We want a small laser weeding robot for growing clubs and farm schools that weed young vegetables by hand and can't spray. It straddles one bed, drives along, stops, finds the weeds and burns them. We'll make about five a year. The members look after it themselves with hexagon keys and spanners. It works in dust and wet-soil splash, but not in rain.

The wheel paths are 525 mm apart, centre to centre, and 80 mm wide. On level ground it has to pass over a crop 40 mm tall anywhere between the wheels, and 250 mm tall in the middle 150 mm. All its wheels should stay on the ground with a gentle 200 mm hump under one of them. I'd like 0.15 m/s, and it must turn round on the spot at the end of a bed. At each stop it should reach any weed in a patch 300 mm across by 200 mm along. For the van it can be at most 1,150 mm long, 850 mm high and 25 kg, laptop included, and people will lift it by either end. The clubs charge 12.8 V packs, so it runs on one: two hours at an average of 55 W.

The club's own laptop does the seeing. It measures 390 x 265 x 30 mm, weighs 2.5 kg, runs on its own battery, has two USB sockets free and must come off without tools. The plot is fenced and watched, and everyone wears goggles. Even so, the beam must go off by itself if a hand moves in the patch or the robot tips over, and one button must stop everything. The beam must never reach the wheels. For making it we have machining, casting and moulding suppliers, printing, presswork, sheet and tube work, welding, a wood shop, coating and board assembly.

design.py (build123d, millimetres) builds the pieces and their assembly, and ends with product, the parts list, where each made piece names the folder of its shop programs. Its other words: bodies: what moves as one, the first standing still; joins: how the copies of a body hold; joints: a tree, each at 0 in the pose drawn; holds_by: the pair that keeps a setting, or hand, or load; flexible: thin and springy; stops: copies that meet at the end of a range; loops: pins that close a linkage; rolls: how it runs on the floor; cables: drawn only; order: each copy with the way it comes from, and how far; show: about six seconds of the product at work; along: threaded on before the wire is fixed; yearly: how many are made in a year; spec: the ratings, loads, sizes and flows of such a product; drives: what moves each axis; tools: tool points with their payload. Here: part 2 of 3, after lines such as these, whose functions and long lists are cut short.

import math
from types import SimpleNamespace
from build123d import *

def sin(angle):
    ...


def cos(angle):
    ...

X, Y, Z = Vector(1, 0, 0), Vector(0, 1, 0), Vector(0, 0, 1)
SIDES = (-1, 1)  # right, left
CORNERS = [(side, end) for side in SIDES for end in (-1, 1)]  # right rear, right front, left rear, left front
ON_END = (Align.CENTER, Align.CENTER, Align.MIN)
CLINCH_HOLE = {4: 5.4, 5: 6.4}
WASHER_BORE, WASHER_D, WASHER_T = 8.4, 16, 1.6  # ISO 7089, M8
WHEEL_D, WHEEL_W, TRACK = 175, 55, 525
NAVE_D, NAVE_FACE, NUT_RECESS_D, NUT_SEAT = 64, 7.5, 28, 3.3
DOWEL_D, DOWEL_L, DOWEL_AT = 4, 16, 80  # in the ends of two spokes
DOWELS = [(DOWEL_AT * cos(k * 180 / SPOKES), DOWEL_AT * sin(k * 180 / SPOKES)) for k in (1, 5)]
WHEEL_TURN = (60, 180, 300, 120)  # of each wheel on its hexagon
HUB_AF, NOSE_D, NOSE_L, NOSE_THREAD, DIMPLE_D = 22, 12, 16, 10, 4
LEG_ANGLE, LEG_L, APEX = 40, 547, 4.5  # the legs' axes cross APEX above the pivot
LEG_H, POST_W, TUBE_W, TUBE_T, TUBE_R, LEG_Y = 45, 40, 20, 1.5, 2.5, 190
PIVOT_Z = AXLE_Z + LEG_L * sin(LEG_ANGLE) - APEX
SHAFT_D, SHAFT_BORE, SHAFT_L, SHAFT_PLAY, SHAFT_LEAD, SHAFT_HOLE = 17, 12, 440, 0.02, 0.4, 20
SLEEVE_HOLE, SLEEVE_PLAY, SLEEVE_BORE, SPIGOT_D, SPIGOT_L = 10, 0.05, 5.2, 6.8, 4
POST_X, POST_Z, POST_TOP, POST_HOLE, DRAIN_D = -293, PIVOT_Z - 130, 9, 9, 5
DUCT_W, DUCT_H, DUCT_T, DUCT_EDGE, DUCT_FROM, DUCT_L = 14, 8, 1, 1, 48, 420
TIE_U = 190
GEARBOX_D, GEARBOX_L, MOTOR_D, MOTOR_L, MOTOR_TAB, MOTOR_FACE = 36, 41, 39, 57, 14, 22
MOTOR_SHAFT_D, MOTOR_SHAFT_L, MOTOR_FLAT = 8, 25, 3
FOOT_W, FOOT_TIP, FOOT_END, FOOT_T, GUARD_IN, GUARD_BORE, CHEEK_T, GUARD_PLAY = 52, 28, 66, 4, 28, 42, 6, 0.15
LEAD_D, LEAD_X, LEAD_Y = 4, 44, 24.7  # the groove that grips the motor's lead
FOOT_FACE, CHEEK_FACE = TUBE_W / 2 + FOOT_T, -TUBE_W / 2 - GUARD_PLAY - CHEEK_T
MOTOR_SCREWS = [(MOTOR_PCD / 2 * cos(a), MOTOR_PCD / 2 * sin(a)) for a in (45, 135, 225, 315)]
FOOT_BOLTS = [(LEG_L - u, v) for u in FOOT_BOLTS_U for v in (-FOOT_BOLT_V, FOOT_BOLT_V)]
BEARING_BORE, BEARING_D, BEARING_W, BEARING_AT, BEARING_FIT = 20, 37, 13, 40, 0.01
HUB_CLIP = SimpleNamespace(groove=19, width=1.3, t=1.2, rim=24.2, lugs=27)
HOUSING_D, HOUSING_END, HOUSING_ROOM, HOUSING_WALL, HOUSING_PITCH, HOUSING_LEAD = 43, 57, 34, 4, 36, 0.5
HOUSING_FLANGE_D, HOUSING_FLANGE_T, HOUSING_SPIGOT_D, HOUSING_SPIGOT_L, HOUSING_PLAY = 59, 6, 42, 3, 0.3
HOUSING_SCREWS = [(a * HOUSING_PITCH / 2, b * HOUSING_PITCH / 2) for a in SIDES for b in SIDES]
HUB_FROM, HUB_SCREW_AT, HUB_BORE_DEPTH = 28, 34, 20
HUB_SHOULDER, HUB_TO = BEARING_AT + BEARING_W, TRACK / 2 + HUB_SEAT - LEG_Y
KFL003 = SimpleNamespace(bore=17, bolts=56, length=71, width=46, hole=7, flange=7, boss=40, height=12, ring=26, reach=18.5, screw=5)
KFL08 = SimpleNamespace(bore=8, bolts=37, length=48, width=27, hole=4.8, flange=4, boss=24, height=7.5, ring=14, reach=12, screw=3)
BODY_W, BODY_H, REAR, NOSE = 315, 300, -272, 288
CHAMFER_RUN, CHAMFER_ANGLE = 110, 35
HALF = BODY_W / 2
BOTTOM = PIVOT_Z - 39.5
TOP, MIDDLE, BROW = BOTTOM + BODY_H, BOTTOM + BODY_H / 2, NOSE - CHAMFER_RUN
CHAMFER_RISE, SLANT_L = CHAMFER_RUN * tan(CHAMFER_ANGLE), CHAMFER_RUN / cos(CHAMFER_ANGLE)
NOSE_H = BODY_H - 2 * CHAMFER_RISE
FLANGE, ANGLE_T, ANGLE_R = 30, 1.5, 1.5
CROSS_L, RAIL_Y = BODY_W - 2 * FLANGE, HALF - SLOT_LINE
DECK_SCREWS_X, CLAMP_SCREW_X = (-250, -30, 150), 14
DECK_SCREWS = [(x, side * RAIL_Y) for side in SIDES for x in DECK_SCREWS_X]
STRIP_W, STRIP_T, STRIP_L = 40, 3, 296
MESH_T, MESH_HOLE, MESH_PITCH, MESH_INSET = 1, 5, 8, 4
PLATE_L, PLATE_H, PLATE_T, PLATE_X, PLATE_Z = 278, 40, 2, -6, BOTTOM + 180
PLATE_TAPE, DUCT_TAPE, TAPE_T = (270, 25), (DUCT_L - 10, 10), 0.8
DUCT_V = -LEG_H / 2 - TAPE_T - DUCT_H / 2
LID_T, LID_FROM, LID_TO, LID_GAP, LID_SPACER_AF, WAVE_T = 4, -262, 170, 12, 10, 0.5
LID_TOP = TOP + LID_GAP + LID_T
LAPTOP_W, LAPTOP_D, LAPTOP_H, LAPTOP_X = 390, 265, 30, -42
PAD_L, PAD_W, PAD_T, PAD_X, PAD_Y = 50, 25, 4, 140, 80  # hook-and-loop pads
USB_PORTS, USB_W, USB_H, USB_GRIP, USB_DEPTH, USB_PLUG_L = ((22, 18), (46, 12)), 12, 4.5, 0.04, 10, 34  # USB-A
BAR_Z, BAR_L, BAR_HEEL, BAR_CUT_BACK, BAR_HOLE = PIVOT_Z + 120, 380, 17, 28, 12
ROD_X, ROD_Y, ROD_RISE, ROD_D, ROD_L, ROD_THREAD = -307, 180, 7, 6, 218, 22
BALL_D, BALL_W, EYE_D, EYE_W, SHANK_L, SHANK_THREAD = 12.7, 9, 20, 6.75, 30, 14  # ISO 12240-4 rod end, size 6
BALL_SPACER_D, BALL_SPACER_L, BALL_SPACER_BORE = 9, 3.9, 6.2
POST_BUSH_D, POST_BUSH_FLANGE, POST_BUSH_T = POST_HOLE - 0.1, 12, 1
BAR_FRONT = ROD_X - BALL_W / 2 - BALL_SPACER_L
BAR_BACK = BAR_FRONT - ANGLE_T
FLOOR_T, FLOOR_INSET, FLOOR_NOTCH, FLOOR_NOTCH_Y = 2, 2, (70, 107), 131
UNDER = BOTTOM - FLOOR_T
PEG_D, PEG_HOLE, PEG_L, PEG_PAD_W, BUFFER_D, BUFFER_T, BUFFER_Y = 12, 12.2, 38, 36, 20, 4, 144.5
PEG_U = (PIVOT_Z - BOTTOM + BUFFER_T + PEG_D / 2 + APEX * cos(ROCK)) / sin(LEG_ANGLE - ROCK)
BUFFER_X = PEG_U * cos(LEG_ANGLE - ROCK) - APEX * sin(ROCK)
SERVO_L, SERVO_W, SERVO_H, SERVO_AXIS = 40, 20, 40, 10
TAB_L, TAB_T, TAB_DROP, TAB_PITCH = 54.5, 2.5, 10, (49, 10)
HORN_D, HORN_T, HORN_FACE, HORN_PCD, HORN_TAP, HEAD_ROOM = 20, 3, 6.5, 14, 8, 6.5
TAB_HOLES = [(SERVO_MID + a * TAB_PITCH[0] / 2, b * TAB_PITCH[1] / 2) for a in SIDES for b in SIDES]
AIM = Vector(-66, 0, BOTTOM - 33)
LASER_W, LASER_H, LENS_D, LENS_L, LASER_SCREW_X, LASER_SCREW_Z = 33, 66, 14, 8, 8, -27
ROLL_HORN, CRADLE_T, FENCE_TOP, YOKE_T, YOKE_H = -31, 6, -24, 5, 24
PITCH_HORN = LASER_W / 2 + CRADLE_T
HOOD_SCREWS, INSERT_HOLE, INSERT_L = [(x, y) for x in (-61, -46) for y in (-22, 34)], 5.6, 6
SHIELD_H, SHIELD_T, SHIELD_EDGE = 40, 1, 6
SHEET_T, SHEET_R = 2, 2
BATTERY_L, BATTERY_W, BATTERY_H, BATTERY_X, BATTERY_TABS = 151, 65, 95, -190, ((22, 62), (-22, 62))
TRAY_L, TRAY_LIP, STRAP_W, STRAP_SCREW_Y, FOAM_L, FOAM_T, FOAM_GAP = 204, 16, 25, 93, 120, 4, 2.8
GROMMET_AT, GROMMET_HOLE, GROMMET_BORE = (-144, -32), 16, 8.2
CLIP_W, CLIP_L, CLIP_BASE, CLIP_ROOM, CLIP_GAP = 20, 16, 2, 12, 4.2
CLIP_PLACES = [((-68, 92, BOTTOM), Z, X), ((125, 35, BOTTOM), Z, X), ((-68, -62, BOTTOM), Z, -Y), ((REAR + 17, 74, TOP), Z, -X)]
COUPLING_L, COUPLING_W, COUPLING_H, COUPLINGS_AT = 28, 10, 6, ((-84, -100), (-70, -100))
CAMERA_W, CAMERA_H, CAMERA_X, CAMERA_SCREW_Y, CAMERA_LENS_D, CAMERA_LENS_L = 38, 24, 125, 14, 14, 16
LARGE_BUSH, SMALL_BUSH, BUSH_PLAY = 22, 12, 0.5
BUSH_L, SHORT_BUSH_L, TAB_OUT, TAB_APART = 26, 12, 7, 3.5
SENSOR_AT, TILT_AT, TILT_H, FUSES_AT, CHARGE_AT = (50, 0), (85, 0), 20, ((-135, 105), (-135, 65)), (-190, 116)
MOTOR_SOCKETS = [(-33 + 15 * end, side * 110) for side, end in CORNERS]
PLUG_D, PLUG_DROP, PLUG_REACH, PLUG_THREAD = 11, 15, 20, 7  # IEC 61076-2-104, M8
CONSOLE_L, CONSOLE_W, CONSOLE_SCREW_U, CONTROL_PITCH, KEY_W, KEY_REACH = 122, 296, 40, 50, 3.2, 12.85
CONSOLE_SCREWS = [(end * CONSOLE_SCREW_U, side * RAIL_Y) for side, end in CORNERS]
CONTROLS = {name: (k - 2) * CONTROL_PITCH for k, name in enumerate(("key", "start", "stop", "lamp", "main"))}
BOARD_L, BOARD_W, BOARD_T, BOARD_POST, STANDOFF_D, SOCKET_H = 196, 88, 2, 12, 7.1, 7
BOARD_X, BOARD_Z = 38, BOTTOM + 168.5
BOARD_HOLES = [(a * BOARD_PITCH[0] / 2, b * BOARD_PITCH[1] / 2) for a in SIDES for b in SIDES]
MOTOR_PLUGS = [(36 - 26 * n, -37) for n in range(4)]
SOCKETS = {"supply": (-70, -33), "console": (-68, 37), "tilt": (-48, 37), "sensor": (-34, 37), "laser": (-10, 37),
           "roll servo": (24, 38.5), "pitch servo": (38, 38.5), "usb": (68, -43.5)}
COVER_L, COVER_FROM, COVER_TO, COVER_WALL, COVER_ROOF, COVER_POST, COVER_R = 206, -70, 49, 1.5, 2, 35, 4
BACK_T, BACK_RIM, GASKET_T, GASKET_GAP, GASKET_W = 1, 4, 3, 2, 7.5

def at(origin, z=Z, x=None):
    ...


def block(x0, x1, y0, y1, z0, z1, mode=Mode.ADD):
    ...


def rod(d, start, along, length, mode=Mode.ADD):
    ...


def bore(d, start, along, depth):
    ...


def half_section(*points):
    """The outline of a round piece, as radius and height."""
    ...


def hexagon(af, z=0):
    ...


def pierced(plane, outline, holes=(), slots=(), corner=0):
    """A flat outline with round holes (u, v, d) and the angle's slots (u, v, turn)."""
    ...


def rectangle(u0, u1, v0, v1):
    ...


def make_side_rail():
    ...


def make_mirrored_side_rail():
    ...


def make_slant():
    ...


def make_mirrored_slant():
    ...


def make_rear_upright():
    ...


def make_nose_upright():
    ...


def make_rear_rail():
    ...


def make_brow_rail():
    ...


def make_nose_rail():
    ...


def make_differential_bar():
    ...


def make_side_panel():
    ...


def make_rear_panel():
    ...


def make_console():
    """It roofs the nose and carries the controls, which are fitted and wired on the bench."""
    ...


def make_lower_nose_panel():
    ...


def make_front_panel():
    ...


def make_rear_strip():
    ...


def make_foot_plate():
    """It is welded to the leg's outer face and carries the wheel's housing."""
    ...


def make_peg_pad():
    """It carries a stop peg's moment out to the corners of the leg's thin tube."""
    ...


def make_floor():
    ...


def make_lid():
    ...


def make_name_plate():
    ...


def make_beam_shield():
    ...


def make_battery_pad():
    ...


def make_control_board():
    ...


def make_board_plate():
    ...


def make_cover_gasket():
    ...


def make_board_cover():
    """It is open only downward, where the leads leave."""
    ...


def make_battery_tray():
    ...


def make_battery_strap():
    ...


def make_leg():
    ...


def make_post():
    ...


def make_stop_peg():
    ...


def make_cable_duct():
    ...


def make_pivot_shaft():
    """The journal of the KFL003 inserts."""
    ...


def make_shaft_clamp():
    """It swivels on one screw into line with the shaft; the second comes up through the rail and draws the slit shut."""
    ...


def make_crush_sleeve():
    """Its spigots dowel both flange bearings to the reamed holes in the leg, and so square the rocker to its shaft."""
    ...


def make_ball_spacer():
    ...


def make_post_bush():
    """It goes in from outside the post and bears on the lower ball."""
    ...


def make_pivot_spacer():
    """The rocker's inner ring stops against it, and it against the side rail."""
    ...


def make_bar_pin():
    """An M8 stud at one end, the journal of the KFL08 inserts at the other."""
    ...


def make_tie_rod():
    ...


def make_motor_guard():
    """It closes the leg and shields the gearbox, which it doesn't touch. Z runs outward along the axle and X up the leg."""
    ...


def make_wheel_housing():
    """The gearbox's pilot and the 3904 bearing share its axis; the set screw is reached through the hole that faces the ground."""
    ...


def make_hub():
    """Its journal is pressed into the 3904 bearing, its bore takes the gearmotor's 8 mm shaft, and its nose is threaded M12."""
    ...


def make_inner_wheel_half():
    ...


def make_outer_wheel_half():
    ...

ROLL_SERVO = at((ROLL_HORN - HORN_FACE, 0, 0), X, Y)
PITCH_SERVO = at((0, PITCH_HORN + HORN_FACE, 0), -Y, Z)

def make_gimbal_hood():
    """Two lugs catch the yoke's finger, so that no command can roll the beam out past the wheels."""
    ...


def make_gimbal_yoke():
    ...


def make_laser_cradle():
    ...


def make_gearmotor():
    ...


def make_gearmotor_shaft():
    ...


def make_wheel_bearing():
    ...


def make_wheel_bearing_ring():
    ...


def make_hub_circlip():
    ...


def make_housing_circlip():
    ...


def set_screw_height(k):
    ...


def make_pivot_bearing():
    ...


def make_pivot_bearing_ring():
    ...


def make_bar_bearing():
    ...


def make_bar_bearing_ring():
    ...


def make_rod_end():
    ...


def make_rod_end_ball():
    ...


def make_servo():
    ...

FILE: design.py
def make_servo_horn():
    with BuildPart() as horn:
        rod(5.95, (0, 0, -8.5), Z, 8.5 + HORN_FACE)
        rod(9, (0, 0, 1.6), Z, HORN_FACE - 1.6)
        rod(HORN_D, (0, 0, HORN_FACE), -Z, HORN_T)
        bore(3, (0, 0, HORN_FACE), -Z, HORN_TAP)
        for s in SIDES:
            bore(3, (s * HORN_PCD / 2, 0, HORN_FACE), -Z, HORN_T)
    return horn.part


def make_laser_module():
    with BuildPart() as laser:
        Box(LASER_W, LASER_W, LASER_H)
        chamfer(laser.edges().filter_by(Axis.Z), 1.5)
        for y in (-9, -4.5, 0, 4.5, 9):
            block(LASER_W / 2 - 4, LASER_W, y - 1, y + 1, -LASER_H / 2 + 14, LASER_H / 2 - 10, Mode.SUBTRACT)
        bore(28, (0, 0, LASER_H / 2), -Z, 2)
        rod(12, (0, 0, LASER_H / 2), -Z, 2)
        rod(LENS_D, (0, 0, -LASER_H / 2), -Z, LENS_L)
        bore(6, (0, 0, -LASER_H / 2 - LENS_L), Z, 2)
        for side, end in CORNERS:
            bore(3, (end * LASER_SCREW_X, side * LASER_W / 2, LASER_SCREW_Z), -Y * side, 7)
    return laser.part


def make_laptop():
    """Closed, with its hinge and rear vents toward -Y."""
    w, d, h = LAPTOP_W / 2, LAPTOP_D / 2, LAPTOP_H
    with BuildPart() as laptop:
        extrude(pierced(Plane.YZ, [(-d + 14, 0), (d - 22, 0), (d, 10), (d, h - 6), (d - 6, h - 4), (-d + 2, h), (-d, h - 2), (-d + 3, 7)]), w, both=True)
        extrude(pierced(Plane.XZ, [(-w + 10, 0), (w - 10, 0), (w, 6), (w, h), (-w, h), (-w, 6)]), d, both=True, mode=Mode.INTERSECT)
        extrude(pierced(Plane.XY, rectangle(-w, w, -d, d), corner=6), h, mode=Mode.INTERSECT)
        seam = Plane((0, 0, h - 7.5), x_dir=X, z_dir=(0, sin(1), cos(1)))
        extrude(pierced(seam, rectangle(-w - 5, w + 5, -d - 5, d + 5)) - pierced(seam, rectangle(-w + 2, w - 2, -d + 4, d - 2)), 1, mode=Mode.SUBTRACT)
        rear = Plane.XZ.offset(d)
        for s in SIDES:
            for x in (82, 104, 126, 148):
                extrude(pierced(rear, [(s * x, 10), (s * (x + 18), 10), (s * (x + 27), 21), (s * (x + 9), 21)]), 9, dir=Y, mode=Mode.SUBTRACT)
        extrude(pierced(rear, [(-68, 11), (68, 11), (78, 22), (-78, 22)]), 5, dir=Y)
        bore(6, (22, -d, 16), Y, 9)
        for y in range(-104, -50, 10):
            block(-w, -w + 6, y, y + 6, 9, 18, Mode.SUBTRACT)
        for y, z in USB_PORTS:
            block(-w, -w + USB_DEPTH, y - USB_W / 2, y + USB_W / 2, z - USB_H / 2, z + USB_H / 2, Mode.SUBTRACT)
    return laptop.part


def make_usb_plug():
    with BuildPart() as plug:
        extrude(pierced(Plane.XY, rectangle(-8, 8, -4, 4), corner=2), 22)
        rod(6, (0, 0, 0), Z, USB_PLUG_L)
        block(-USB_W / 2, USB_W / 2, -(USB_H + USB_GRIP) / 2, (USB_H + USB_GRIP) / 2, -USB_DEPTH, 0)
    return plug.part


def make_laptop_pad():
    with BuildPart() as pad:
        Box(PAD_L, PAD_W, PAD_T, align=ON_END)
    return pad.part


def foam_tape(length, width):
    with BuildPart() as tape:
        Box(length, width, TAPE_T, align=ON_END)
    return tape.part


def make_plate_tape():
    return foam_tape(*PLATE_TAPE)


def make_duct_tape():
    return foam_tape(*DUCT_TAPE)


def make_battery():
    with BuildPart() as battery:
        Box(BATTERY_W, BATTERY_L, BATTERY_H, align=ON_END)
        chamfer(battery.edges(), 2)
        for x, y in BATTERY_TABS:
            block(x - 3.15, x + 3.15, y - 0.4, y + 0.4, BATTERY_H, BATTERY_H + 8)  # 6.3 mm blade terminals
    return battery.part


def make_camera():
    """It stands on its front face, round the lens."""
    with BuildPart() as camera:
        extrude(pierced(Plane.XY, rectangle(-CAMERA_W / 2, CAMERA_W / 2, -CAMERA_W / 2, CAMERA_W / 2), corner=3), -CAMERA_H)
        rod(CAMERA_LENS_D, (0, 0, 0), Z, CAMERA_LENS_L)
        bore(9, (0, 0, CAMERA_LENS_L), -Z, 1)
        for s in SIDES:
            bore(3, (0, s * CAMERA_SCREW_Y, 0), -Z, 6)
    return camera.part


def panel_unit(bush, *head, length=BUSH_L, keyed=False):
    """A threaded bush; head is the outline in front of the panel. A long bush ends in two terminals, a short one in a flying lead."""
    with BuildPart() as unit:
        revolve(half_section((0, -length), (bush / 2, -length), (bush / 2, 0), *head, (0, head[-1][1])))
        for s in SIDES if length == BUSH_L else ():
            block(-1.4, 1.4, s * TAB_APART - 0.4, s * TAB_APART + 0.4, -BUSH_L - TAB_OUT, -BUSH_L)
        if keyed:
            block(0, KEY_REACH - 0.4, 0.2 - KEY_W / 2, KEY_W / 2 - 0.2, 0.2 - SHEET_T, 0)
    return unit.part


def make_stop_button():
    return panel_unit(LARGE_BUSH, (14, 0), (14, 6), (8, 6), (8, 14), (19, 14), (19, 21), (13, 26), keyed=True)


def make_push_button():
    return panel_unit(LARGE_BUSH, (14, 0), (14, 1), (12, 2.5), (8.5, 2.5), (8.5, 4.5), keyed=True)


def make_key_switch():
    return panel_unit(LARGE_BUSH, (14, 0), (14, 3), (10, 8), (6, 8), (6, 9), keyed=True)


def make_warning_lamp():
    return panel_unit(LARGE_BUSH, (14, 0), (14, 12), (12, 15), (6, 16), keyed=True)


def make_motion_sensor():
    return panel_unit(LARGE_BUSH, (13, 0), (13, 2), (9, 2), (8, 5.5), (5.5, 8), (2, 9), length=SHORT_BUSH_L)


def make_tilt_switch():
    return panel_unit(SMALL_BUSH, (11, 0), (11, TILT_H - 2), (9, TILT_H), length=SHORT_BUSH_L)


def make_fuse_holder():
    return panel_unit(SMALL_BUSH, (8, 0), (8, 3), (6.5, 3), (6.5, 12))


def make_charging_socket():
    return panel_unit(SMALL_BUSH, (7.5, 0), (7.5, 2), (6, 2), (6, 7))


def make_socket_cap():
    with BuildPart() as cap:
        rod(15, (0, 0, 2), Z, 7)
        bore(11.8, (0, 0, 2), Z, 5)
    return cap.part


def make_motor_socket():
    return panel_unit(SMALL_BUSH, (7.5, 0), (7.5, 2), (4, 2), (4, 2 + PLUG_THREAD), length=SHORT_BUSH_L)


def make_motor_plug():
    """Angled; its lead leaves along X. Its coupling nut is drawn as part of it"""
    with BuildPart() as plug:
        rod(PLUG_D, (0, 0, 2), Z, PLUG_DROP + 3)
        rod(PLUG_D - 3, (0, 0, PLUG_DROP), X, PLUG_REACH)
        bore(8, (0, 0, 2), Z, PLUG_THREAD + 1)
    return plug.part


def make_servo_coupling():
    with BuildPart() as coupling:
        Box(COUPLING_W, COUPLING_L, COUPLING_H, align=ON_END)
    return coupling.part


def make_grommet():
    lip, neck, eye = GROMMET_HOLE / 2 + 2, GROMMET_HOLE / 2, GROMMET_BORE / 2
    with BuildPart() as grommet:
        revolve(half_section((eye, -2), (lip - 1, -2), (lip, 0), (neck, 0), (neck, FLOOR_T), (lip, FLOOR_T), (lip - 1, FLOOR_T + 2), (eye, FLOOR_T + 2)))
    return grommet.part


def make_cable_clip():
    """The leads run along X under its sprung arm."""
    half, top = CLIP_ROOM / 2, CLIP_BASE + CLIP_GAP
    with BuildPart() as clip:
        Box(CLIP_L, CLIP_W, CLIP_BASE, align=ON_END)
        extrude(pierced(Plane.YZ, [(half, CLIP_BASE), (half + 1.5, CLIP_BASE), (half + 1.5, top + 1.5), (-half - 1.5, top + 1.5), (-half - 1.5, top - 2), (-half, top - 2), (-half, top), (half, top)]),
                CLIP_L / 4, both=True)
    return clip.part


def make_buffer():
    with BuildPart() as buffer:
        revolve(half_section((0, -BUFFER_T), (BUFFER_D / 2 - 1.6, -BUFFER_T), (BUFFER_D / 2, 0), (0, 0)))
    return buffer.part


def make_shaft_plug():
    """A cup that lies deep in the shaft's end."""
    head, shank = SHAFT_D / 2 - 0.5, SHAFT_BORE / 2 + 0.02
    with BuildPart() as plug:
        revolve(half_section((0, -10), (shank - 0.5, -10), (shank, -9), (shank, 0), (head, 0), (head, 1), (shank - 1, 1), (shank - 1, -9), (0, -9)))
    return plug.part


def make_cable_tie():
    y, top, low = TUBE_W / 2, LEG_H / 2, DUCT_V - DUCT_H / 2

    def loop(t):
        return [(-y - t, top + t), (-y - t, -top - t / 2), (-DUCT_W / 2 - t, low - t), (DUCT_W / 2 + t, low - t), (y + t, -top - t / 2), (y + t, top + t)]

    with BuildPart() as tie:
        extrude(pierced(Plane.YZ, loop(1.2)), 2, both=True)
        block(-3.5, 3.5, 0, 7, top, top + 5)
        extrude(pierced(Plane.YZ, loop(0)), 4, both=True, mode=Mode.SUBTRACT)
    return tie.part


# ---------------------------------------------------------------- Standard parts

CAP_HEAD = {3: (5.5, 3, 2.5), 4: (7, 4, 3), 5: (8.5, 5, 4)}  # ISO 4762: head, height, key
BUTTON_HEAD = {3: (5.7, 1.65, 2), 4: (7.6, 2.2, 2.5), 5: (9.5, 2.75, 3), 6: (10.5, 3.3, 4)}  # ISO 7380
PAN_HEAD = {2.9: (5.5, 2.4), 4: (8, 3.1)}  # ISO 7045
NUT = {4: (7, 3.2, 5), 5: (8, 4.7, 7.1), 6: (10, 5.2, 7), 8: (13, 6.8, 9.2)}  # across flats, height, height with the nylon insert
CLINCH_NUT = {4: 7.9, 5: 8.7}
M5_FLANGE_D, M5_FLANGE_T = 11.8, 1  # ISO 7380-2 screw and DIN 6926 nut
PIVOT_BOLT_L, STUD_L, POST_TAP = 45, 6, 9


def screw(d, length, head, key=0):
    with BuildPart() as bolt:
        revolve(half_section((0, -length), (d * 0.39, -length), (d / 2, d * 0.11 - length), (d / 2, 0), *head, (0, head[-1][1])))
        top = head[-1][1]
        if key:
            extrude(hexagon(key, top), -0.55 * top, mode=Mode.SUBTRACT)
        else:
            with Locations((0, 0, top)), PolarLocations(0, 2, angular_range=180):
                Box(d * 0.8, d * 0.2, top, mode=Mode.SUBTRACT)
    return bolt.part


def cap_screw(d, length):
    head, high, key = CAP_HEAD[d]
    return screw(d, length, [(head / 2, 0), (head / 2, 0.9 * high), (0.45 * head, high)], key)


def button_screw(d, length):
    head, high, key = BUTTON_HEAD[d]
    return screw(d, length, [(head / 2, 0), (head / 2, 0.15 * high), (0.41 * head, 0.6 * high), (0.62 * key, high)], key)


def flanged_screw(length):
    head, high, key = BUTTON_HEAD[5]
    return screw(5, length, [(M5_FLANGE_D / 2, 0), (M5_FLANGE_D / 2, M5_FLANGE_T), (head / 2, M5_FLANGE_T), (0.38 * head, 0.75 * high), (0.7 * key, high)], key)


def pan_screw(d, length):
    head, high = PAN_HEAD[d]
    return screw(d, length, [(head / 2, 0), (head / 2, 0.45 * high), (0.3 * head, high)])


def set_screw(d, length):
    with BuildPart() as grub:
        revolve(half_section((0, -length), (d * 0.39, -length), (d / 2, d * 0.11 - length), (d / 2, 0), (0, 0)))
        extrude(hexagon(d / 2), -0.39 * length, mode=Mode.SUBTRACT)
    return grub.part


def nut(d, af, high, collar=0, flange=0):
    edge = 0.06 * af
    with BuildPart() as hexnut:
        extrude(hexagon(af), high)
        revolve(half_section((0, 0), (af / 2, 0), (af * 0.6, edge), (af * 0.6, high - edge), (af / 2, high), (0, high)), mode=Mode.INTERSECT)
        if collar:
            revolve(half_section((0, high), (af * 0.47, high), (af * 0.4, collar), (0, collar)))
        if flange:
            rod(flange, (0, 0, 0), Z, M5_FLANGE_T)
        bore(d, (0, 0, 0), Z, high + collar)
    return hexnut.part


def standoff(d, af, high):
    """Male below and female above."""
    with BuildPart() as post:
        extrude(hexagon(af), high)
        rod(d, (0, 0, 0), -Z, STUD_L)
        bore(d, (0, 0, high), -Z, POST_TAP)
    return post.part


def bush(d, *steps):
    """A round part with a bore d, from steps of (outside, from, to)."""
    with BuildPart() as part:
        for outside, start, end in steps:
            rod(outside, (0, 0, start), Z, end - start)
        bore(d, (0, 0, steps[0][1]), Z, steps[-1][2] - steps[0][1])
    return part.part


def dowel_pin(d, length):
    with BuildPart() as pin:
        Cylinder(d / 2, length, align=ON_END)
    return pin.part


def clinch_nut(d):
    return bush(d, (CLINCH_HOLE[d], -0.9, 0), (CLINCH_NUT[d], 0, 2))


# ---------------------------------------------------------------- Places

def toward(angle):
    return Vector(cos(angle), 0, sin(angle))


def on_side(side, x, z, inward):
    """A member of a side frame, from the corner at x and z; inward is the angle at which its face reaches into the side."""
    return at((x, side * HALF, z), -Y * side, toward(inward).cross(-Y * side))


def across(x, z, inward, along):
    """A cross rail at a corner; its face runs from the corner at the angle along."""
    return at((x, 0, z), toward(inward), toward(along).cross(toward(inward))) * Pos(-CROSS_L / 2, 0, 0)


def on_end(x, z, inward):
    """An end panel, behind the frame's edge whose middle is at x and z."""
    return at(Vector(x, 0, z) + toward(inward) * ANGLE_T, toward(inward), toward(inward + (90 if cos(inward) > 0 else -90)))


def leg_at(side, end):
    return at((0, side * LEG_Y, PIVOT_Z + APEX), (end * sin(LEG_ANGLE), 0, cos(LEG_ANGLE)), (end * cos(LEG_ANGLE), 0, -sin(LEG_ANGLE)))


def on_leg(side, end, u, out=0, v=0):
    """A point u down a leg, out from its middle plane and v above its axis."""
    return (leg_at(side, end) * Pos(u, out * side * end, v)).position


def foot_at(side, end):
    return at(on_leg(side, end, LEG_L), Y * side, (-end * cos(LEG_ANGLE), 0, sin(LEG_ANGLE)))


def axle_at(side, end, out=0, turn=0):
    """On a wheel's axle, out from the leg's middle plane; until it is turned, its Y points to the leg's underside."""
    return at(on_leg(side, end, LEG_L, out), Y * side, toward(-90 - end * LEG_ANGLE + 90 * side + turn))


def pivot_at(side, face):
    """A rocker's bearing on its inner (-1) or outer (1) face."""
    return at((0, side * (LEG_Y + face * TUBE_W / 2), PIVOT_Z), Y * side * face, X * side * face)


def bar_bearing_at(face):
    return at((BAR_FRONT if face > 0 else BAR_BACK, 0, BAR_Z), X * face, -Y * face)


def ring_screw_at(place, k, length):
    return place * at((0, (k.bore - SHAFT_PLAY) / 2 + length, set_screw_height(k)), Y)


def ball_centre(side, end):
    """The lower (-1) or upper (1) ball of a tie rod."""
    return Vector(ROD_X, side * ROD_Y, BAR_Z + ROD_RISE) if end > 0 else Vector(POST_X, side * LEG_Y, POST_Z)


def ball_at(side, end):
    """Z runs along the ball's bolt, from its head to its nut."""
    return at(ball_centre(side, end), X if end > 0 else -Y * side)


def rod_way(side):
    return (ball_centre(side, 1) - ball_centre(side, -1)).normalized()


def rod_end_at(side, end):
    way, bolt = rod_way(side) * -end, X if end > 0 else Y
    return at(ball_centre(side, end), bolt - way * bolt.dot(way), way)


def control_at(name):
    return CONSOLE * Pos(0, CONTROLS[name], SHEET_T)


def under_floor(x, y, toward_x=X):
    return at((x, y, UNDER), -Z, toward_x)


def behind(place, t):
    """The seat of a panel nut."""
    return place * Pos(0, 0, -t) * FLIP


FLIP = Rot(180, 0, 0)
UPPER, LOWER = -90 - CHAMFER_ANGLE, 90 + CHAMFER_ANGLE
GIMBAL = Pos(AIM)
SERVOS = [GIMBAL * ROLL_SERVO, GIMBAL * PITCH_SERVO]
BOARD = at((BOARD_X, ANGLE_T + MESH_T + BOARD_POST - HALF, BOARD_Z), Y, -X)
CONSOLE = at(((BROW + NOSE) / 2, 0, TOP - CHAMFER_RISE / 2), -toward(UPPER), toward(-CHAMFER_ANGLE))
CHIN = on_end((BROW + NOSE) / 2, BOTTOM + CHAMFER_RISE / 2, LOWER)
NAME_SEAT = at((PLATE_X, ANGLE_T - HALF, PLATE_Z), -Y, X)
LAPTOP = Pos(LAPTOP_X, 0, LID_TOP + PAD_T)
BATTERY = Pos(BATTERY_X, 0, BOTTOM + SHEET_T)
# Camera and motion sensor look straight down, and each sees all the ground that the beam reaches. The warm laser swings outside the sensor's cone.
CAMERA, SENSOR, TILT = at((CAMERA_X, 0, BOTTOM), -Z, X), under_floor(*SENSOR_AT), Pos(*TILT_AT, BOTTOM)
FUSES, CHARGE = [under_floor(*p) for p in FUSES_AT], under_floor(*CHARGE_AT)
OUTLETS = [under_floor(x, y, Y * side) for (x, y), (side, _) in zip(MOTOR_SOCKETS, CORNERS)]
CLIPS = [at(*place) for place in CLIP_PLACES]
USB = [LAPTOP * at((-LAPTOP_W / 2, y, z), -X, Y) for y, z in USB_PORTS]
WHEEL_SEATS = [axle_at(*corner, TRACK / 2 - LEG_Y, turn) for corner, turn in zip(CORNERS, WHEEL_TURN)]

if __name__ == "__main__":
    side_rail, mirrored_side_rail, slant, mirrored_slant = make_side_rail(), make_mirrored_side_rail(), make_slant(), make_mirrored_slant()
    rear_upright, nose_upright, rear_rail, brow_rail, nose_rail = make_rear_upright(), make_nose_upright(), make_rear_rail(), make_brow_rail(), make_nose_rail()
    side_panel, laptop_pad, usb_plug, shaft_clamp, pivot_spacer = make_side_panel(), make_laptop_pad(), make_usb_plug(), make_shaft_clamp(), make_pivot_spacer()
    leg, post, stop_peg, cable_duct, crush_sleeve, buffer = make_leg(), make_post(), make_stop_peg(), make_cable_duct(), make_crush_sleeve(), make_buffer()
    pivot_bearing, pivot_ring, bar_bearing, bar_ring = make_pivot_bearing(), make_pivot_bearing_ring(), make_bar_bearing(), make_bar_bearing_ring()
    foot_plate, motor_guard, gearmotor, gearmotor_shaft = make_foot_plate(), make_motor_guard(), make_gearmotor(), make_gearmotor_shaft()
    wheel_housing, hub, wheel_bearing, wheel_ring = make_wheel_housing(), make_hub(), make_wheel_bearing(), make_wheel_bearing_ring()
    hub_circlip, housing_circlip, motor_socket, motor_plug = make_hub_circlip(), make_housing_circlip(), make_motor_socket(), make_motor_plug()
    inner_half, outer_half, dowel = make_inner_wheel_half(), make_outer_wheel_half(), dowel_pin(DOWEL_D, DOWEL_L)
    tie_rod, rod_end, rod_end_ball, ball_spacer, post_bush = make_tie_rod(), make_rod_end(), make_rod_end_ball(), make_ball_spacer(), make_post_bush()
    servo, servo_horn, servo_coupling, beam_shield = make_servo(), make_servo_horn(), make_servo_coupling(), make_beam_shield()
    push_button, fuse_holder, cable_clip, peg_pad = make_push_button(), make_fuse_holder(), make_cable_clip(), make_peg_pad()
    cap_3x10, cap_4x10, cap_5x50, pivot_bolt = cap_screw(3, 10), cap_screw(4, 10), cap_screw(5, 50), flanged_screw(PIVOT_BOLT_L)
    button_3x6, button_3x8, button_3x12, button_4x8, button_4x10 = button_screw(3, 6), button_screw(3, 8), button_screw(3, 12), button_screw(4, 8), button_screw(4, 10)
    button_4x16, button_4x30, button_5x8, button_5x10, button_6x35 = button_screw(4, 16), button_screw(4, 30), button_screw(5, 8), button_screw(5, 10), button_screw(6, 35)
    pan_4x6, tapping, set_3x3, set_5x5, set_6x6 = pan_screw(4, 6), pan_screw(2.9, 9.5), set_screw(3, 3), set_screw(5, 5), set_screw(6, 6)
    lock_4, lock_6, plain_6, pivot_nut, wheel_nut = nut(4, *NUT[4]), nut(6, *NUT[6]), nut(6, *NUT[6][:2]), nut(5, *NUT[5], M5_FLANGE_D), nut(NOSE_D, 18, 6)
    large_nut, small_nut, lid_spacer, cover_post = nut(LARGE_BUSH, 25, 4), nut(SMALL_BUSH, 15, 3), standoff(5, LID_SPACER_AF, LID_GAP), standoff(4, 7, COVER_POST)
    clinch_4, clinch_5, board_post, heat_insert = clinch_nut(4), clinch_nut(5), bush(4, (STANDOFF_D, 0, BOARD_POST)), bush(4, (INSERT_HOLE, -INSERT_L, 0))
    wave_washer, shaft_plug, duct_tape = bush(5.3, (10, 0, WAVE_T)), make_shaft_plug(), make_duct_tape()
    assembly = Compound(children=[
        on_side(-1, REAR, TOP, -90) * side_rail,  # Side rail-1
        on_side(1, REAR, BOTTOM, 90) * side_rail,  # Side rail-2
        on_side(-1, REAR, BOTTOM, 90) * mirrored_side_rail,  # Mirrored side rail-1
        on_side(1, REAR, TOP, -90) * mirrored_side_rail,  # Mirrored side rail-2
        on_side(-1, BROW, TOP, UPPER) * slant,  # Slant-1
        on_side(1, BROW, BOTTOM, LOWER) * slant,  # Slant-2
        on_side(-1, BROW, BOTTOM, LOWER) * mirrored_slant,  # Mirrored slant-1
        on_side(1, BROW, TOP, UPPER) * mirrored_slant,  # Mirrored slant-2
        *[on_side(s, REAR, MIDDLE + s * BODY_H / 2, 0) * rear_upright for s in SIDES],  # Rear upright
        *[on_side(s, NOSE, MIDDLE - s * NOSE_H / 2, 180) * nose_upright for s in SIDES],  # Nose upright
        *[across(REAR, MIDDLE + s * BODY_H / 2, -90 * s, 0) * rear_rail for s in SIDES],  # Rear rail
        *[across(BROW, MIDDLE + s * BODY_H / 2, -90 * s, 180) * brow_rail for s in SIDES],  # Brow rail
        *[across(NOSE, MIDDLE + s * NOSE_H / 2, 180, -90 * s) * nose_rail for s in SIDES],  # Nose rail
        at((REAR, 0, MIDDLE), -X, Z) * make_rear_strip(),  # Rear strip-1
        *[at((0, s * (HALF - ANGLE_T - MESH_T / 2) - MESH_T / 2, MIDDLE), Y, Z) * side_panel for s in SIDES],  # Side panel
        on_end(REAR, MIDDLE, 0) * make_rear_panel(),  # Rear panel-1
        CHIN * make_lower_nose_panel(),  # Lower nose panel-1
        at((NOSE - ANGLE_T - MESH_T, 0, MIDDLE), X, Z) * make_front_panel(),  # Front panel-1
        *[at((x, y, MIDDLE + s * (BODY_H / 2 - ANGLE_T)), -Z * s) * clinch_5 for s in SIDES for x, y in DECK_SCREWS],  # Rail nut
        NAME_SEAT * make_plate_tape(),  # Plate tape-1
        NAME_SEAT * Pos(0, 0, TAPE_T) * make_name_plate(),  # Name plate-1
        # Console
        CONSOLE * make_console(),  # Console-1
        *[behind(CONSOLE * Pos(u, v, 0), ANGLE_T) * clinch_5 for u, v in CONSOLE_SCREWS],  # Console nut
        *[CONSOLE * Pos(u, v, SHEET_T) * button_5x8 for u, v in CONSOLE_SCREWS],  # Console screw
        control_at("key") * make_key_switch(),  # Key switch-1
        control_at("start") * push_button,  # Start button-1
        control_at("stop") * make_stop_button(),  # Stop button-1
        control_at("lamp") * make_warning_lamp(),  # Warning lamp-1
        control_at("main") * push_button,  # Main switch-1
        *[behind(control_at(name), SHEET_T) * large_nut for name in CONTROLS],  # Large panel nut
        # Lid and laptop
        *[Pos(x, y, TOP) * lid_spacer for x, y in DECK_SCREWS],  # Lid spacer
        Pos(0, 0, TOP + LID_GAP) * make_lid(),  # Lid-1
        *[Pos(x, y, LID_TOP) * wave_washer for x, y in DECK_SCREWS],  # Lid washer
        *[Pos(x, y, LID_TOP + WAVE_T) * button_5x10 for x, y in DECK_SCREWS],  # Lid screw
        *[Pos(LAPTOP_X + end * PAD_X, side * PAD_Y, LID_TOP) * laptop_pad for side, end in CORNERS],  # Laptop pad
        LAPTOP * make_laptop(),  # Laptop-1
        *[place * usb_plug for place in USB],  # USB plug
        # Floor and electrics
        Pos(0, 0, UNDER) * make_floor(),  # Floor-1
        *[at((x, y, UNDER), -Z) * button_5x8 for x, y in DECK_SCREWS],  # Floor screw
        *[Pos(end * BUFFER_X, side * BUFFER_Y, BOTTOM) * buffer for side, end in CORNERS],  # Buffer
        Pos(*GROMMET_AT, UNDER) * make_grommet(),  # Grommet-1

        Pos(BATTERY_X, 0, BOTTOM) * make_battery_tray(),  # Battery tray-1
        BATTERY * make_battery(),  # Battery-1
        BATTERY * Rot(0, 0, 90) * make_battery_strap(),  # Battery strap-1
        BATTERY * Pos(0, 0, BATTERY_H + FOAM_GAP - FOAM_T) * make_battery_pad(),  # Battery pad-1
        *[BATTERY * Pos(0, s * STRAP_SCREW_Y, SHEET_T) * clinch_4 for s in SIDES],  # Strap nut
        *[at((BATTERY_X, s * STRAP_SCREW_Y, UNDER), -Z) * button_4x10 for s in SIDES],  # Strap screw
        CAMERA * make_camera(),  # Camera-1
        *[under_floor(CAMERA_X, s * CAMERA_SCREW_Y) * button_3x6 for s in SIDES],  # Camera screw
        SENSOR * make_motion_sensor(),  # Motion sensor-1
        behind(SENSOR, FLOOR_T) * large_nut,  # Large panel nut-6
        TILT * make_tilt_switch(),  # Tilt switch-1
        FUSES[0] * fuse_holder,  # Fuse holder-1
        FUSES[1] * fuse_holder,  # Charging fuse holder-1
        CHARGE * make_charging_socket(),  # Charging socket-1
        CHARGE * make_socket_cap(),  # Socket cap-1
        *[place * motor_socket for place in OUTLETS],  # Motor socket
        *[place * motor_plug for place in OUTLETS],  # Motor plug
        *[behind(place, FLOOR_T) * small_nut for place in (*FUSES, CHARGE, *OUTLETS, TILT)],  # Small panel nut
        *[place * cable_clip for place in CLIPS],  # Cable clip
        *[Pos(x, y, BOTTOM) * servo_coupling for x, y in COUPLINGS_AT],  # Servo coupling
        BOARD * Pos(0, 0, -BOARD_POST) * make_board_plate(),  # Board plate-1
        *[BOARD * Pos(x, y, -BOARD_POST) * board_post for x, y in BOARD_HOLES],  # Board standoff
        BOARD * Pos(0, 0, BACK_T - BOARD_POST) * make_cover_gasket(),  # Cover gasket-1
        BOARD * make_control_board(),  # Control board-1
        *[BOARD * Pos(x, y, BOARD_T) * cover_post for x, y in BOARD_HOLES],  # Cover post
        BOARD * make_board_cover(),  # Board cover-1
        *[BOARD * Pos(x, y, BOARD_T + COVER_POST + COVER_ROOF) * button_4x8 for x, y in BOARD_HOLES],  # Cover screw
        *[BOARD * Pos(x, y, -BOARD_POST - MESH_T) * FLIP * pan_4x6 for x, y in BOARD_HOLES],  # Panel screw
        # Pivot
        *[Pos(0, s * RAIL_Y, PIVOT_Z) * shaft_clamp for s in SIDES],  # Shaft clamp
        *[at((-CLAMP_SCREW_X, s * RAIL_Y, BOTTOM), -Z) * button_5x10 for s in SIDES],  # Clamp screw
        *[at((CLAMP_SCREW_X, s * RAIL_Y, BOTTOM), -Z) * cap_5x50 for s in SIDES],  # Pinch screw
        *[at((0, s * HALF, PIVOT_Z), Y * s) * pivot_spacer for s in SIDES],  # Pivot spacer
        at((0, 0, PIVOT_Z), Y) * make_pivot_shaft(),  # Pivot shaft-1
        *[at((0, s * SHAFT_L / 2, PIVOT_Z), Y * s) * shaft_plug for s in SIDES],  # Shaft plug
        *[pivot_at(side, face) * pivot_bearing for side, face in CORNERS],  # Pivot bearing
        *[pivot_at(side, face) * pivot_ring for side, face in CORNERS],  # Pivot bearing ring
        *[ring_screw_at(pivot_at(side, face), KFL003, 5) * set_5x5 for side, face in CORNERS],  # Pivot set screw
        *[at((end * KFL003.bolts / 2, side * (LEG_Y - TUBE_W / 2 - SPIGOT_L), PIVOT_Z), Y * side) * crush_sleeve for side, end in CORNERS],  # Crush sleeve
        *[at((end * KFL003.bolts / 2, side * (LEG_Y + TUBE_W / 2 + KFL003.flange), PIVOT_Z), Y * side) * pivot_bolt for side, end in CORNERS],  # Pivot bolt
        *[at((end * KFL003.bolts / 2, side * (LEG_Y - TUBE_W / 2 - KFL003.flange), PIVOT_Z), -Y * side, Z) * pivot_nut for side, end in CORNERS],  # Pivot nut
        # Rockers
        *[leg_at(*corner) * leg for corner in CORNERS],  # Leg
        *[Pos(POST_X, s * LEG_Y, POST_Z) * post for s in SIDES],  # Post
        *[at(on_leg(side, end, PEG_U, -TUBE_W / 2), -Y * side) * stop_peg for side, end in CORNERS],  # Stop peg
        *[at(on_leg(side, end, PEG_U, -TUBE_W / 2), -Y * side, toward(-end * LEG_ANGLE)) * peg_pad for side, end in CORNERS],  # Peg pad
        *[leg_at(*corner) * Pos(DUCT_FROM + DUCT_L / 2, 0, DUCT_V + DUCT_H / 2) * duct_tape for corner in CORNERS],  # Duct tape
        *[leg_at(*corner) * Pos(DUCT_FROM, 0, DUCT_V) * cable_duct for corner in CORNERS],  # Cable duct
        leg_at(1, 1) * Pos(TIE_U, 0, 0) * make_cable_tie(),  # Cable tie-1
        # Wheel drives
        *[foot_at(*corner) * Pos(0, 0, TUBE_W / 2) * foot_plate for corner in CORNERS],  # Foot plate
        *[foot_at(*corner) * motor_guard for corner in CORNERS],  # Motor guard
        *[foot_at(*corner) * Pos(x, y, CHEEK_FACE) * FLIP * button_4x30 for corner in CORNERS for x, y in FOOT_BOLTS],  # Foot bolt
        *[axle_at(*corner) * wheel_housing for corner in CORNERS],  # Wheel housing
        *[axle_at(*corner, FOOT_FACE + HOUSING_FLANGE_T) * Pos(x, y, 0) * cap_4x10 for corner in CORNERS for x, y in HOUSING_SCREWS],  # Housing screw
        *[foot_at(*corner) * Pos(0, 0, MOTOR_FACE) * gearmotor for corner in CORNERS],  # Gearmotor
        *[axle_at(*corner, MOTOR_FACE + HOUSING_WALL) * Pos(x, y, 0) * cap_3x10 for corner in CORNERS for x, y in MOTOR_SCREWS],  # Motor screw
        *[axle_at(*corner, MOTOR_FACE) * gearmotor_shaft for corner in CORNERS],  # Gearmotor shaft
        *[axle_at(*corner) * hub for corner in CORNERS],  # Hub
        *[axle_at(*corner, BEARING_AT) * wheel_bearing for corner in CORNERS],  # Wheel bearing
        *[axle_at(*corner, BEARING_AT) * wheel_ring for corner in CORNERS],  # Wheel bearing ring
        *[axle_at(*corner, BEARING_AT - HUB_CLIP.t) * hub_circlip for corner in CORNERS],  # Hub circlip
        *[axle_at(*corner, HUB_SHOULDER) * housing_circlip for corner in CORNERS],  # Housing circlip
        *[axle_at(*corner) * at((0, MOTOR_FLAT + 6, HUB_SCREW_AT), Y) * set_6x6 for corner in CORNERS],  # Hub set screw
        *[place * inner_half for place in WHEEL_SEATS],  # Inner wheel half
        *[place * outer_half for place in WHEEL_SEATS],  # Outer wheel half
        *[place * Pos(x, y, -DOWEL_L / 2) * dowel for place in WHEEL_SEATS for x, y in DOWELS],  # Wheel dowel
        *[place * Pos(0, 0, NUT_SEAT) * wheel_nut for place in WHEEL_SEATS],  # Wheel nut
        # Differential
        at((REAR - STRIP_T, 0, BAR_Z), -X, Z) * make_bar_pin(),  # Bar pin-1
        at((REAR, 0, BAR_Z), X) * bush(WASHER_BORE, (WASHER_D, 0, WASHER_T)),  # Pin washer-1
        at((REAR + WASHER_T, 0, BAR_Z), X) * nut(8, *NUT[8]),  # Pin nut-1
        at((BAR_BACK, BAR_L / 2, BAR_Z + BAR_HEEL), X, -Y) * make_differential_bar(),  # Differential bar-1
        *[bar_bearing_at(face) * bar_bearing for face in SIDES],  # Bar bearing
        *[bar_bearing_at(face) * bar_ring for face in SIDES],  # Bar bearing ring
        *[ring_screw_at(bar_bearing_at(face), KFL08, 3) * set_3x3 for face in SIDES],  # Bar set screw
        *[at((BAR_BACK - KFL08.flange, s * KFL08.bolts / 2, BAR_Z), -X) * button_4x16 for s in SIDES],  # Bar bolt
        *[at((BAR_FRONT + KFL08.flange, s * KFL08.bolts / 2, BAR_Z), X, Z) * lock_4 for s in SIDES],  # Bar nut
        *[at((ball_centre(s, -1) + ball_centre(s, 1)) / 2, rod_way(s)) * tie_rod for s in SIDES],  # Tie rod
        *[rod_end_at(*corner) * rod_end for corner in CORNERS],  # Rod end
        *[rod_end_at(*corner) * at((SHANK_L, 0, 0), X) * plain_6 for corner in CORNERS],  # Rod locknut
        *[ball_at(*corner) * rod_end_ball for corner in CORNERS],  # Rod end ball
        *[ball_at(s, 1) * Pos(0, 0, z) * ball_spacer for s in SIDES for z in (-BALL_W / 2 - BALL_SPACER_L, BALL_W / 2)],  # Ball spacer
        *[ball_at(s, -1) * turn * Pos(0, 0, -TUBE_W / 2 - POST_BUSH_T) * post_bush for s in SIDES for turn in (Location(), FLIP)],  # Post bush
        *[ball_at(s, -1) * Pos(0, 0, -TUBE_W / 2 - POST_BUSH_T) * FLIP * button_6x35 for s in SIDES],  # Post bolt
        *[ball_at(s, 1) * Pos(0, 0, BAR_BACK - ROD_X) * FLIP * button_6x35 for s in SIDES],  # Rod bolt
        *[ball_at(side, end) * Pos(0, 0, BALL_W / 2 + BALL_SPACER_L if end > 0 else TUBE_W / 2 + POST_BUSH_T) * lock_6 for side, end in CORNERS],  # Rod nut
        # Gimbal
        GIMBAL * make_gimbal_hood(),  # Gimbal hood-1
        *[Pos(AIM.X + x, y, UNDER) * heat_insert for x, y in HOOD_SCREWS],  # Hood insert
        *[Pos(AIM.X + x, y, BOTTOM) * button_4x8 for x, y in HOOD_SCREWS],  # Hood screw
        *[place * servo for place in SERVOS],  # Servo
        *[place * Pos(x, y, -TAB_DROP - TAB_T) * FLIP * tapping for place in SERVOS for x, y in TAB_HOLES],  # Servo screw
        SERVOS[0] * servo_horn,  # Servo horn-1
        SERVOS[1] * Rot(0, 0, 90) * servo_horn,  # Servo horn-2
        *[place * Pos(0, 0, HORN_FACE) * button_3x6 for place in SERVOS],  # Horn screw
        GIMBAL * make_gimbal_yoke(),  # Gimbal yoke-1
        *[GIMBAL * at((ROLL_HORN + YOKE_T, s * HORN_PCD / 2, 0), X) * button_3x8 for s in SIDES],  # Yoke screw
        GIMBAL * make_laser_cradle(),  # Laser cradle-1
        *[GIMBAL * at((s * HORN_PCD / 2, PITCH_HORN - CRADLE_T / 2, 0), -Y) * button_3x6 for s in SIDES],  # Cradle screw
        GIMBAL * make_laser_module(),  # Laser module-1
        *[GIMBAL * at((0, y, LASER_SCREW_Z), -Y, X) * beam_shield for y in (-LASER_W / 2, PITCH_HORN + SHIELD_T)],  # Beam shield
        *[GIMBAL * at((s * LASER_SCREW_X, -LASER_W / 2 - SHIELD_T, LASER_SCREW_Z), -Y) * button_3x6 for s in SIDES],  # Shield screw
        *[GIMBAL * at((s * LASER_SCREW_X, PITCH_HORN + SHIELD_T, LASER_SCREW_Z), Y) * button_3x12 for s in SIDES],  # Laser screw
    ])


# ---------------------------------------------------------------- Product

def xyz(v):
    return [round(c, 3) + 0 for c in Vector(v)]


def point(place, x=0, y=0, z=0):
    return (place * Pos(x, y, z)).position


def some(name, *numbers):
    return [f"{name}-{n}" for n in numbers]


def each(name, count, lot=0):
    """The copies of one lot, where each lot has count of them."""
    return some(name, *range(lot * count + 1, (lot + 1) * count + 1))


def made(name, material, finish):
    return {name: {"folder": name.lower().replace(" ", "_"), "material": material, "finish": finish}}


def thread(d, pitch, start, end, male=False):
    return {"male": male, "d": d, "pitch": pitch, "from": xyz(start), "to": xyz(end)}


def unit(name, material, finish, grams, threads=()):
    return {"bought": name, "material": material, "finish": finish, "grams": grams, **({"threads": list(threads)} if threads else {})}


def panel_part(name, finish, grams, bush, length=BUSH_L, threads=()):
    return unit(name, "PA6", finish, grams, [thread(bush, 1, (0, 0, 0), (0, 0, -length), male=True), *threads])


def standoff_part(d, pitch, high, material, finish, grams):
    return unit(f"hexagon standoff M{d} x {high}, male-female, with locking patch", material, finish, grams,
                [thread(d, pitch, (0, 0, 0), (0, 0, -STUD_L), male=True), thread(d, pitch, (0, 0, high), (0, 0, high - POST_TAP))])


def ring_thread(k, pitch):
    return [thread(k.screw, pitch, (0, k.ring / 2, set_screw_height(k)), (0, k.bore / 2, set_screw_height(k)))]


def put(copies, way=None, travel=30, **more):
    return {"put": [copies] if isinstance(copies, str) else copies, **({"from": xyz(way), "travel": travel} if way is not None else {}), **more}


def group(name, *steps):
    return {"group": name, "steps": list(steps)}


def cable(d, finish, *stops):
    """Each stop is a body, a point and, where it matters, the cable's direction there."""
    spots = [Vector(stop[1]) for stop in stops]
    ways = [Vector(stop[2]) if len(stop) > 2 else (spots[k + 1] - spots[k]).normalized() + (spots[k] - spots[k - 1]).normalized() for k, stop in enumerate(stops)]
    return {"d": d, "finish": finish, "through": [[stop[0], xyz(spot), xyz(way.normalized())] for stop, spot, way in zip(stops, spots, ways)]}


def wire(d, finish, *stops):
    """A cable within the body. Each stop is a point, or a point and the cable's direction there."""
    return cable(d, finish, *[("body", *p) if isinstance(p, tuple) and len(p) == 2 else ("body", p) for p in stops])


def on(place, spot, way):
    """A stop and its direction, both given in the frame of a piece."""
    return point(place, *spot), point(place, *way) - place.position


def into(stop):
    return stop[0], -stop[1]


def clipped(k, lane):
    """A stop under a clip's arm; the lanes lie side by side."""
    return on(CLIPS[k], (0, lane, CLIP_BASE + CLIP_GAP / 2), (1, 0, 0))


def trunk(lane):
    """The battery's leads run forward along the floor, under the pivot shaft."""
    return [clipped(0, lane), (5, 62 + 1.3 * lane, BOTTOM + 5), (Vector(70, 35 + lane, BOTTOM + 4), X), clipped(1, lane)]


def terminal(place, side):
    return on(place, (0, side * TAB_APART, -BUSH_L - TAB_OUT), (0, 0, -1))


def flying_lead(place):
    return on(place, (0, 0, -SHORT_BUSH_L), (0, 0, -1))


def battery_tab(k):
    return on(BATTERY, (*BATTERY_TABS[k], BATTERY_H + 8), (0, 0, 1))


def coupled(k, end):
    return Vector(COUPLINGS_AT[k][0], COUPLINGS_AT[k][1] - end * COUPLING_L / 2, BOTTOM + COUPLING_H / 2), -Y


def notch(lane):
    """A lead rises into the board's cover from below; lane is its place along the board."""
    return [on(BOARD, (lane, COVER_FROM - 20, 14), (0, 1, -1)), on(BOARD, (lane, COVER_FROM, BOARD_T + 4), (0, 1, 0))]


def to_edge(name, aside=0):
    """To a socket that faces down from the board's edge."""
    lane = SOCKETS[name][0] + aside
    return [*notch(lane), on(BOARD, (lane, -BOARD_W / 2, BOARD_T + 4), (0, 1, 0))]


def to_socket(name, lane):
    """Over the board's parts to a socket along its top."""
    (x, y), over = SOCKETS[name], BOARD_T + SOCKET_H + 20
    return [*notch(lane), on(BOARD, (lane, -30, over), (0, 1, 0)), on(BOARD, (x, y - 20, over), (0, 1, 0)), on(BOARD, (x, y, BOARD_T + SOCKET_H), (0, 0, -1))]


def motor_cables(n):
    """From a driver to its socket in the floor; from the plug down the duct and through the guard's groove; and the two cores to the motor's tabs."""
    (side, end), (x, y), (lane, low) = CORNERS[n], MOTOR_SOCKETS[n], MOTOR_PLUGS[n]
    rocker, inward, down_leg = f"{NAMES[side > 0]} rocker", -Y * side, toward(-90 + end * (90 - LEG_ANGLE))
    tail = MOTOR_FACE - GEARBOX_L - MOTOR_L - 6
    fork = (rocker, on_leg(side, end, LEG_L - 30, tail + 6, -14), inward)
    return [wire(3.2, RED_LEAD, flying_lead(OUTLETS[n]), (x + 12, 0.85 * y - 12, PIVOT_Z + 16), (BOARD_X - lane - 12, 0.25 * y - 78, PIVOT_Z + 26), *notch(lane),
                 on(BOARD, (lane, low - 12, BOARD_T + SOCKET_H + 12), (0, 1, 0)), on(BOARD, (lane, low, BOARD_T + SOCKET_H), (0, 0, -1))),
            cable(LEAD_D, BLACK_LEAD, ("body", *on(OUTLETS[n], (PLUG_REACH, 0, PLUG_DROP), (1, 0, 0))), (rocker, (-3 * end - 6 * (end > 0), side * 166, PIVOT_Z - 46 + 2 * end), (0.2, side, 0.4)),
                  *[(rocker, on_leg(side, end, DUCT_FROM + u, 0, DUCT_V), down_leg) for u in (0, DUCT_L)], (rocker, on_leg(side, end, LEG_L - LEAD_X - 14, 3, -LEAD_Y - 1), down_leg),
                  *[(rocker, on_leg(side, end, LEG_L - LEAD_X, out, -LEAD_Y), inward) for out in (CHEEK_FACE + CHEEK_T - 1, CHEEK_FACE - 2)], fork),
            *[cable(1.6, "white plastic", fork, (rocker, on_leg(side, end, LEG_L - 14, tail - 10, v / 2 - 7)), (rocker, on_leg(side, end, LEG_L, tail, v), -inward)) for v in (-MOTOR_TAB, MOTOR_TAB)]]


def usb_cable(k, *start):
    lane = 2.5 - 5 * k
    y = CLIPS[3].position.Y - lane
    return wire(4, BLACK_LEAD, *start, (REAR + 100, y, TOP - 16), (Vector(REAR + 40, y, TOP + 4), -X), clipped(3, lane),
                (Vector(REAR - 52, y - 14, TOP + 14), Vector(0, -1, 0.7)), (point(USB[k], 0, 0, USB_PLUG_L), X))


BLACK_LEAD, RED_LEAD, SIGNAL_LEAD = "black rubber", "#c0281e plastic", "#8a8d91 plastic"
SERVO_LEAD, LOOM = (-SERVO_AXIS, 0, 5 - SERVO_H), on(CONSOLE, (0, -25, -95), (0, 0, -1))
BLACK, BROWN, ANODISED = "#15181b paint", "#6b2c1c plastic", "#1d1f22 anodised"
GEARMOTOR = "DC gear motor 36GP-555, brushed with suppression capacitors, 12 V 24 W, 264:1, 21 rpm, 4.5 N m"
SERVO = "digital servo DS3218 with potentiometer and disc horn, 5 V, 1.9 N m"
PIVOT_BEARING, BAR_BEARING, ROD_END = "sealed flange ball bearing KFL003", "sealed flange ball bearing KFL08", "rod end SI6T/K, M6 female"
WHEEL_BEARING, FUSE_HOLDER = "sealed double-row ball bearing 3904-2RS, 20 x 37 x 13", "panel fuse holder with {} A fuse"
NAMES, HALVES = ("right", "left"), ("Inner wheel half", "Outer wheel half")
WHEELS = [f"{side} {end} wheel" for side in NAMES for end in ("rear", "front")]
SIDE_FRAMES = [  # from the bottom rail round by the nose
    ["Mirrored side rail-1", "Mirrored slant-1", "Nose upright-1", "Slant-1", "Side rail-1", "Rear upright-1"],
    ["Side rail-2", "Slant-2", "Nose upright-2", "Mirrored slant-2", "Mirrored side rail-2", "Rear upright-2"]]
CROSS_RAILS = ["Rear rail-1", "Brow rail-1", "Nose rail-1", "Nose rail-2", "Brow rail-2", "Rear rail-2"]  # each at the start of a side member
END_PANELS = {"Lower nose panel-1": 1, "Front panel-1": 2, "Rear panel-1": 5}  # each behind a pair of side members
SIDE_INWARD = (90, LOWER, 180, UPPER, -90, 0)


def side_frame_steps(i):
    frame, inside = SIDE_FRAMES[i], -Y * SIDES[i]
    return [put(frame[0]), *[put(member, toward(inward + 180), 40) for member, inward in zip(frame[1:], SIDE_INWARD[1:])],
            put(each("Rail nut", 3, i), Z, 5), put(each("Rail nut", 3, i + 2), -Z, 5), put(each("Console nut", 2, i), toward(UPPER), 5), put(f"Side panel-{i + 1}", inside, 40)]


def foot_steps(n):
    side, end = CORNERS[n]
    out, down_leg, underside = Y * side, toward(-90 + end * (90 - LEG_ANGLE)), toward(-90 - end * LEG_ANGLE)
    return [
        *[put(f"{piece}-{n + 1}", underside, 10) for piece in ("Duct tape", "Cable duct")], put(f"Motor guard-{n + 1}", down_leg, 50), put(each("Foot bolt", 4, n), -out, 35),
        group(f"hub {n + 1}", put(f"Hub-{n + 1}"), put([f"Wheel bearing-{n + 1}", f"Wheel bearing ring-{n + 1}"], -out, 30), put(f"Hub circlip-{n + 1}", -out, 15)),
        group(f"drive {n + 1}", put(f"Wheel housing-{n + 1}"), put([f"Gearmotor-{n + 1}", f"Gearmotor shaft-{n + 1}"], -out, 45), put(each("Motor screw", 4, n), out, 45),
              put(f"@hub {n + 1}", out, 35), put(f"Housing circlip-{n + 1}", out, 35), put(f"Hub set screw-{n + 1}", underside, 22)),
        put(f"@drive {n + 1}", out, 105), put(each("Housing screw", 4, n), out, 45),
        group(WHEELS[n], put(f"Inner wheel half-{n + 1}"), put(each("Wheel dowel", 2, n), out, 12), put(f"Outer wheel half-{n + 1}", out, 15)),
        put(f"@{WHEELS[n]}", out, 60), put(f"Wheel nut-{n + 1}", out, 15)]


def rocker(i, *more):
    out, (inner, outer) = Y * SIDES[i], (2 * i + 1, 2 * i + 2)
    return group(
        f"{NAMES[i]} rocker", put(f"Leg-{inner}"), put(f"Leg-{outer}", X), put(f"Post-{i + 1}", Z), put(each("Peg pad", 2, i), -out, 10), put(each("Stop peg", 2, i), -out, 10),
        put(each("Foot plate", 2, i), out, 10), put(each("Crush sleeve", 2, i), out, 30), put([f"Pivot bearing-{inner}", f"Pivot bearing ring-{inner}"], -out),
        put([f"Pivot bearing-{outer}", f"Pivot bearing ring-{outer}"], out), put(each("Pivot bolt", 2, i), out, 50), put(each("Pivot nut", 2, i), -out, 15),
        *foot_steps(2 * i), *foot_steps(2 * i + 1), *more)


def rod_steps(i):
    out, way, (low, high) = Y * SIDES[i], rod_way(SIDES[i]), (2 * i + 1, 2 * i + 2)
    return [
        group(f"{NAMES[i]} rod", put(f"Tie rod-{i + 1}"), put(f"Rod locknut-{low}", -way, 20), put(f"Rod locknut-{high}", way, 20),
              put([f"Rod end-{low}", f"Rod end ball-{low}"], -way, 15), put([f"Rod end-{high}", f"Rod end ball-{high}"], way, 15)),
        put(f"@{NAMES[i]} rod", Z, 40), put(f"Post bush-{low}", out, 10), put(f"Post bolt-{i + 1}", out, 40), put(f"Post bush-{high}", -out, 22), put(f"Rod nut-{low}", -out, 16),
        put(f"Ball spacer-{low}", out, 25), put(f"Rod bolt-{i + 1}", -X, 40), put(f"Ball spacer-{high}", X, 22), put(f"Rod nut-{high}", X, 18)]


product = {
    "name": "Laser weeding field robot",
    "yearly": 5,
    "pieces": {
        **{k: v for name in ("Side rail", "Mirrored side rail", "Slant", "Mirrored slant", "Rear upright", "Nose upright", "Rear rail", "Brow rail", "Nose rail", "Rear strip", "Leg", "Post", "Stop peg", "Peg pad", "Foot plate")
           for k, v in made(name, "mild steel S235", BLACK).items()},
        **{k: v for name in ("Side panel", "Rear panel", "Lower nose panel", "Front panel") for k, v in made(name, "steel DC01", BLACK).items()},
        **{k: v for name in ("Floor", "Console", "Battery tray", "Battery strap", "Board plate", "Beam shield") for k, v in made(name, "aluminium 5052-H32", ANODISED).items()},
        **made("Gimbal hood", "PETG", BROWN), **made("Gimbal yoke", "PETG", BROWN), **made("Laser cradle", "ASA", BROWN),
        **{k: v for name in (*HALVES, "Board cover") for k, v in made(name, "PETG", "#15181b plastic").items()},
        **made("Motor guard", "ASA", "#15181b plastic"), **made("Cable duct", "PVC", "#15181b plastic"),
        **made("Lid", "acrylic", "#15181b plastic"), **made("Pivot spacer", "acetal (POM)", "#15181b plastic"), **made("Name plate", "acrylic", "white plastic"),
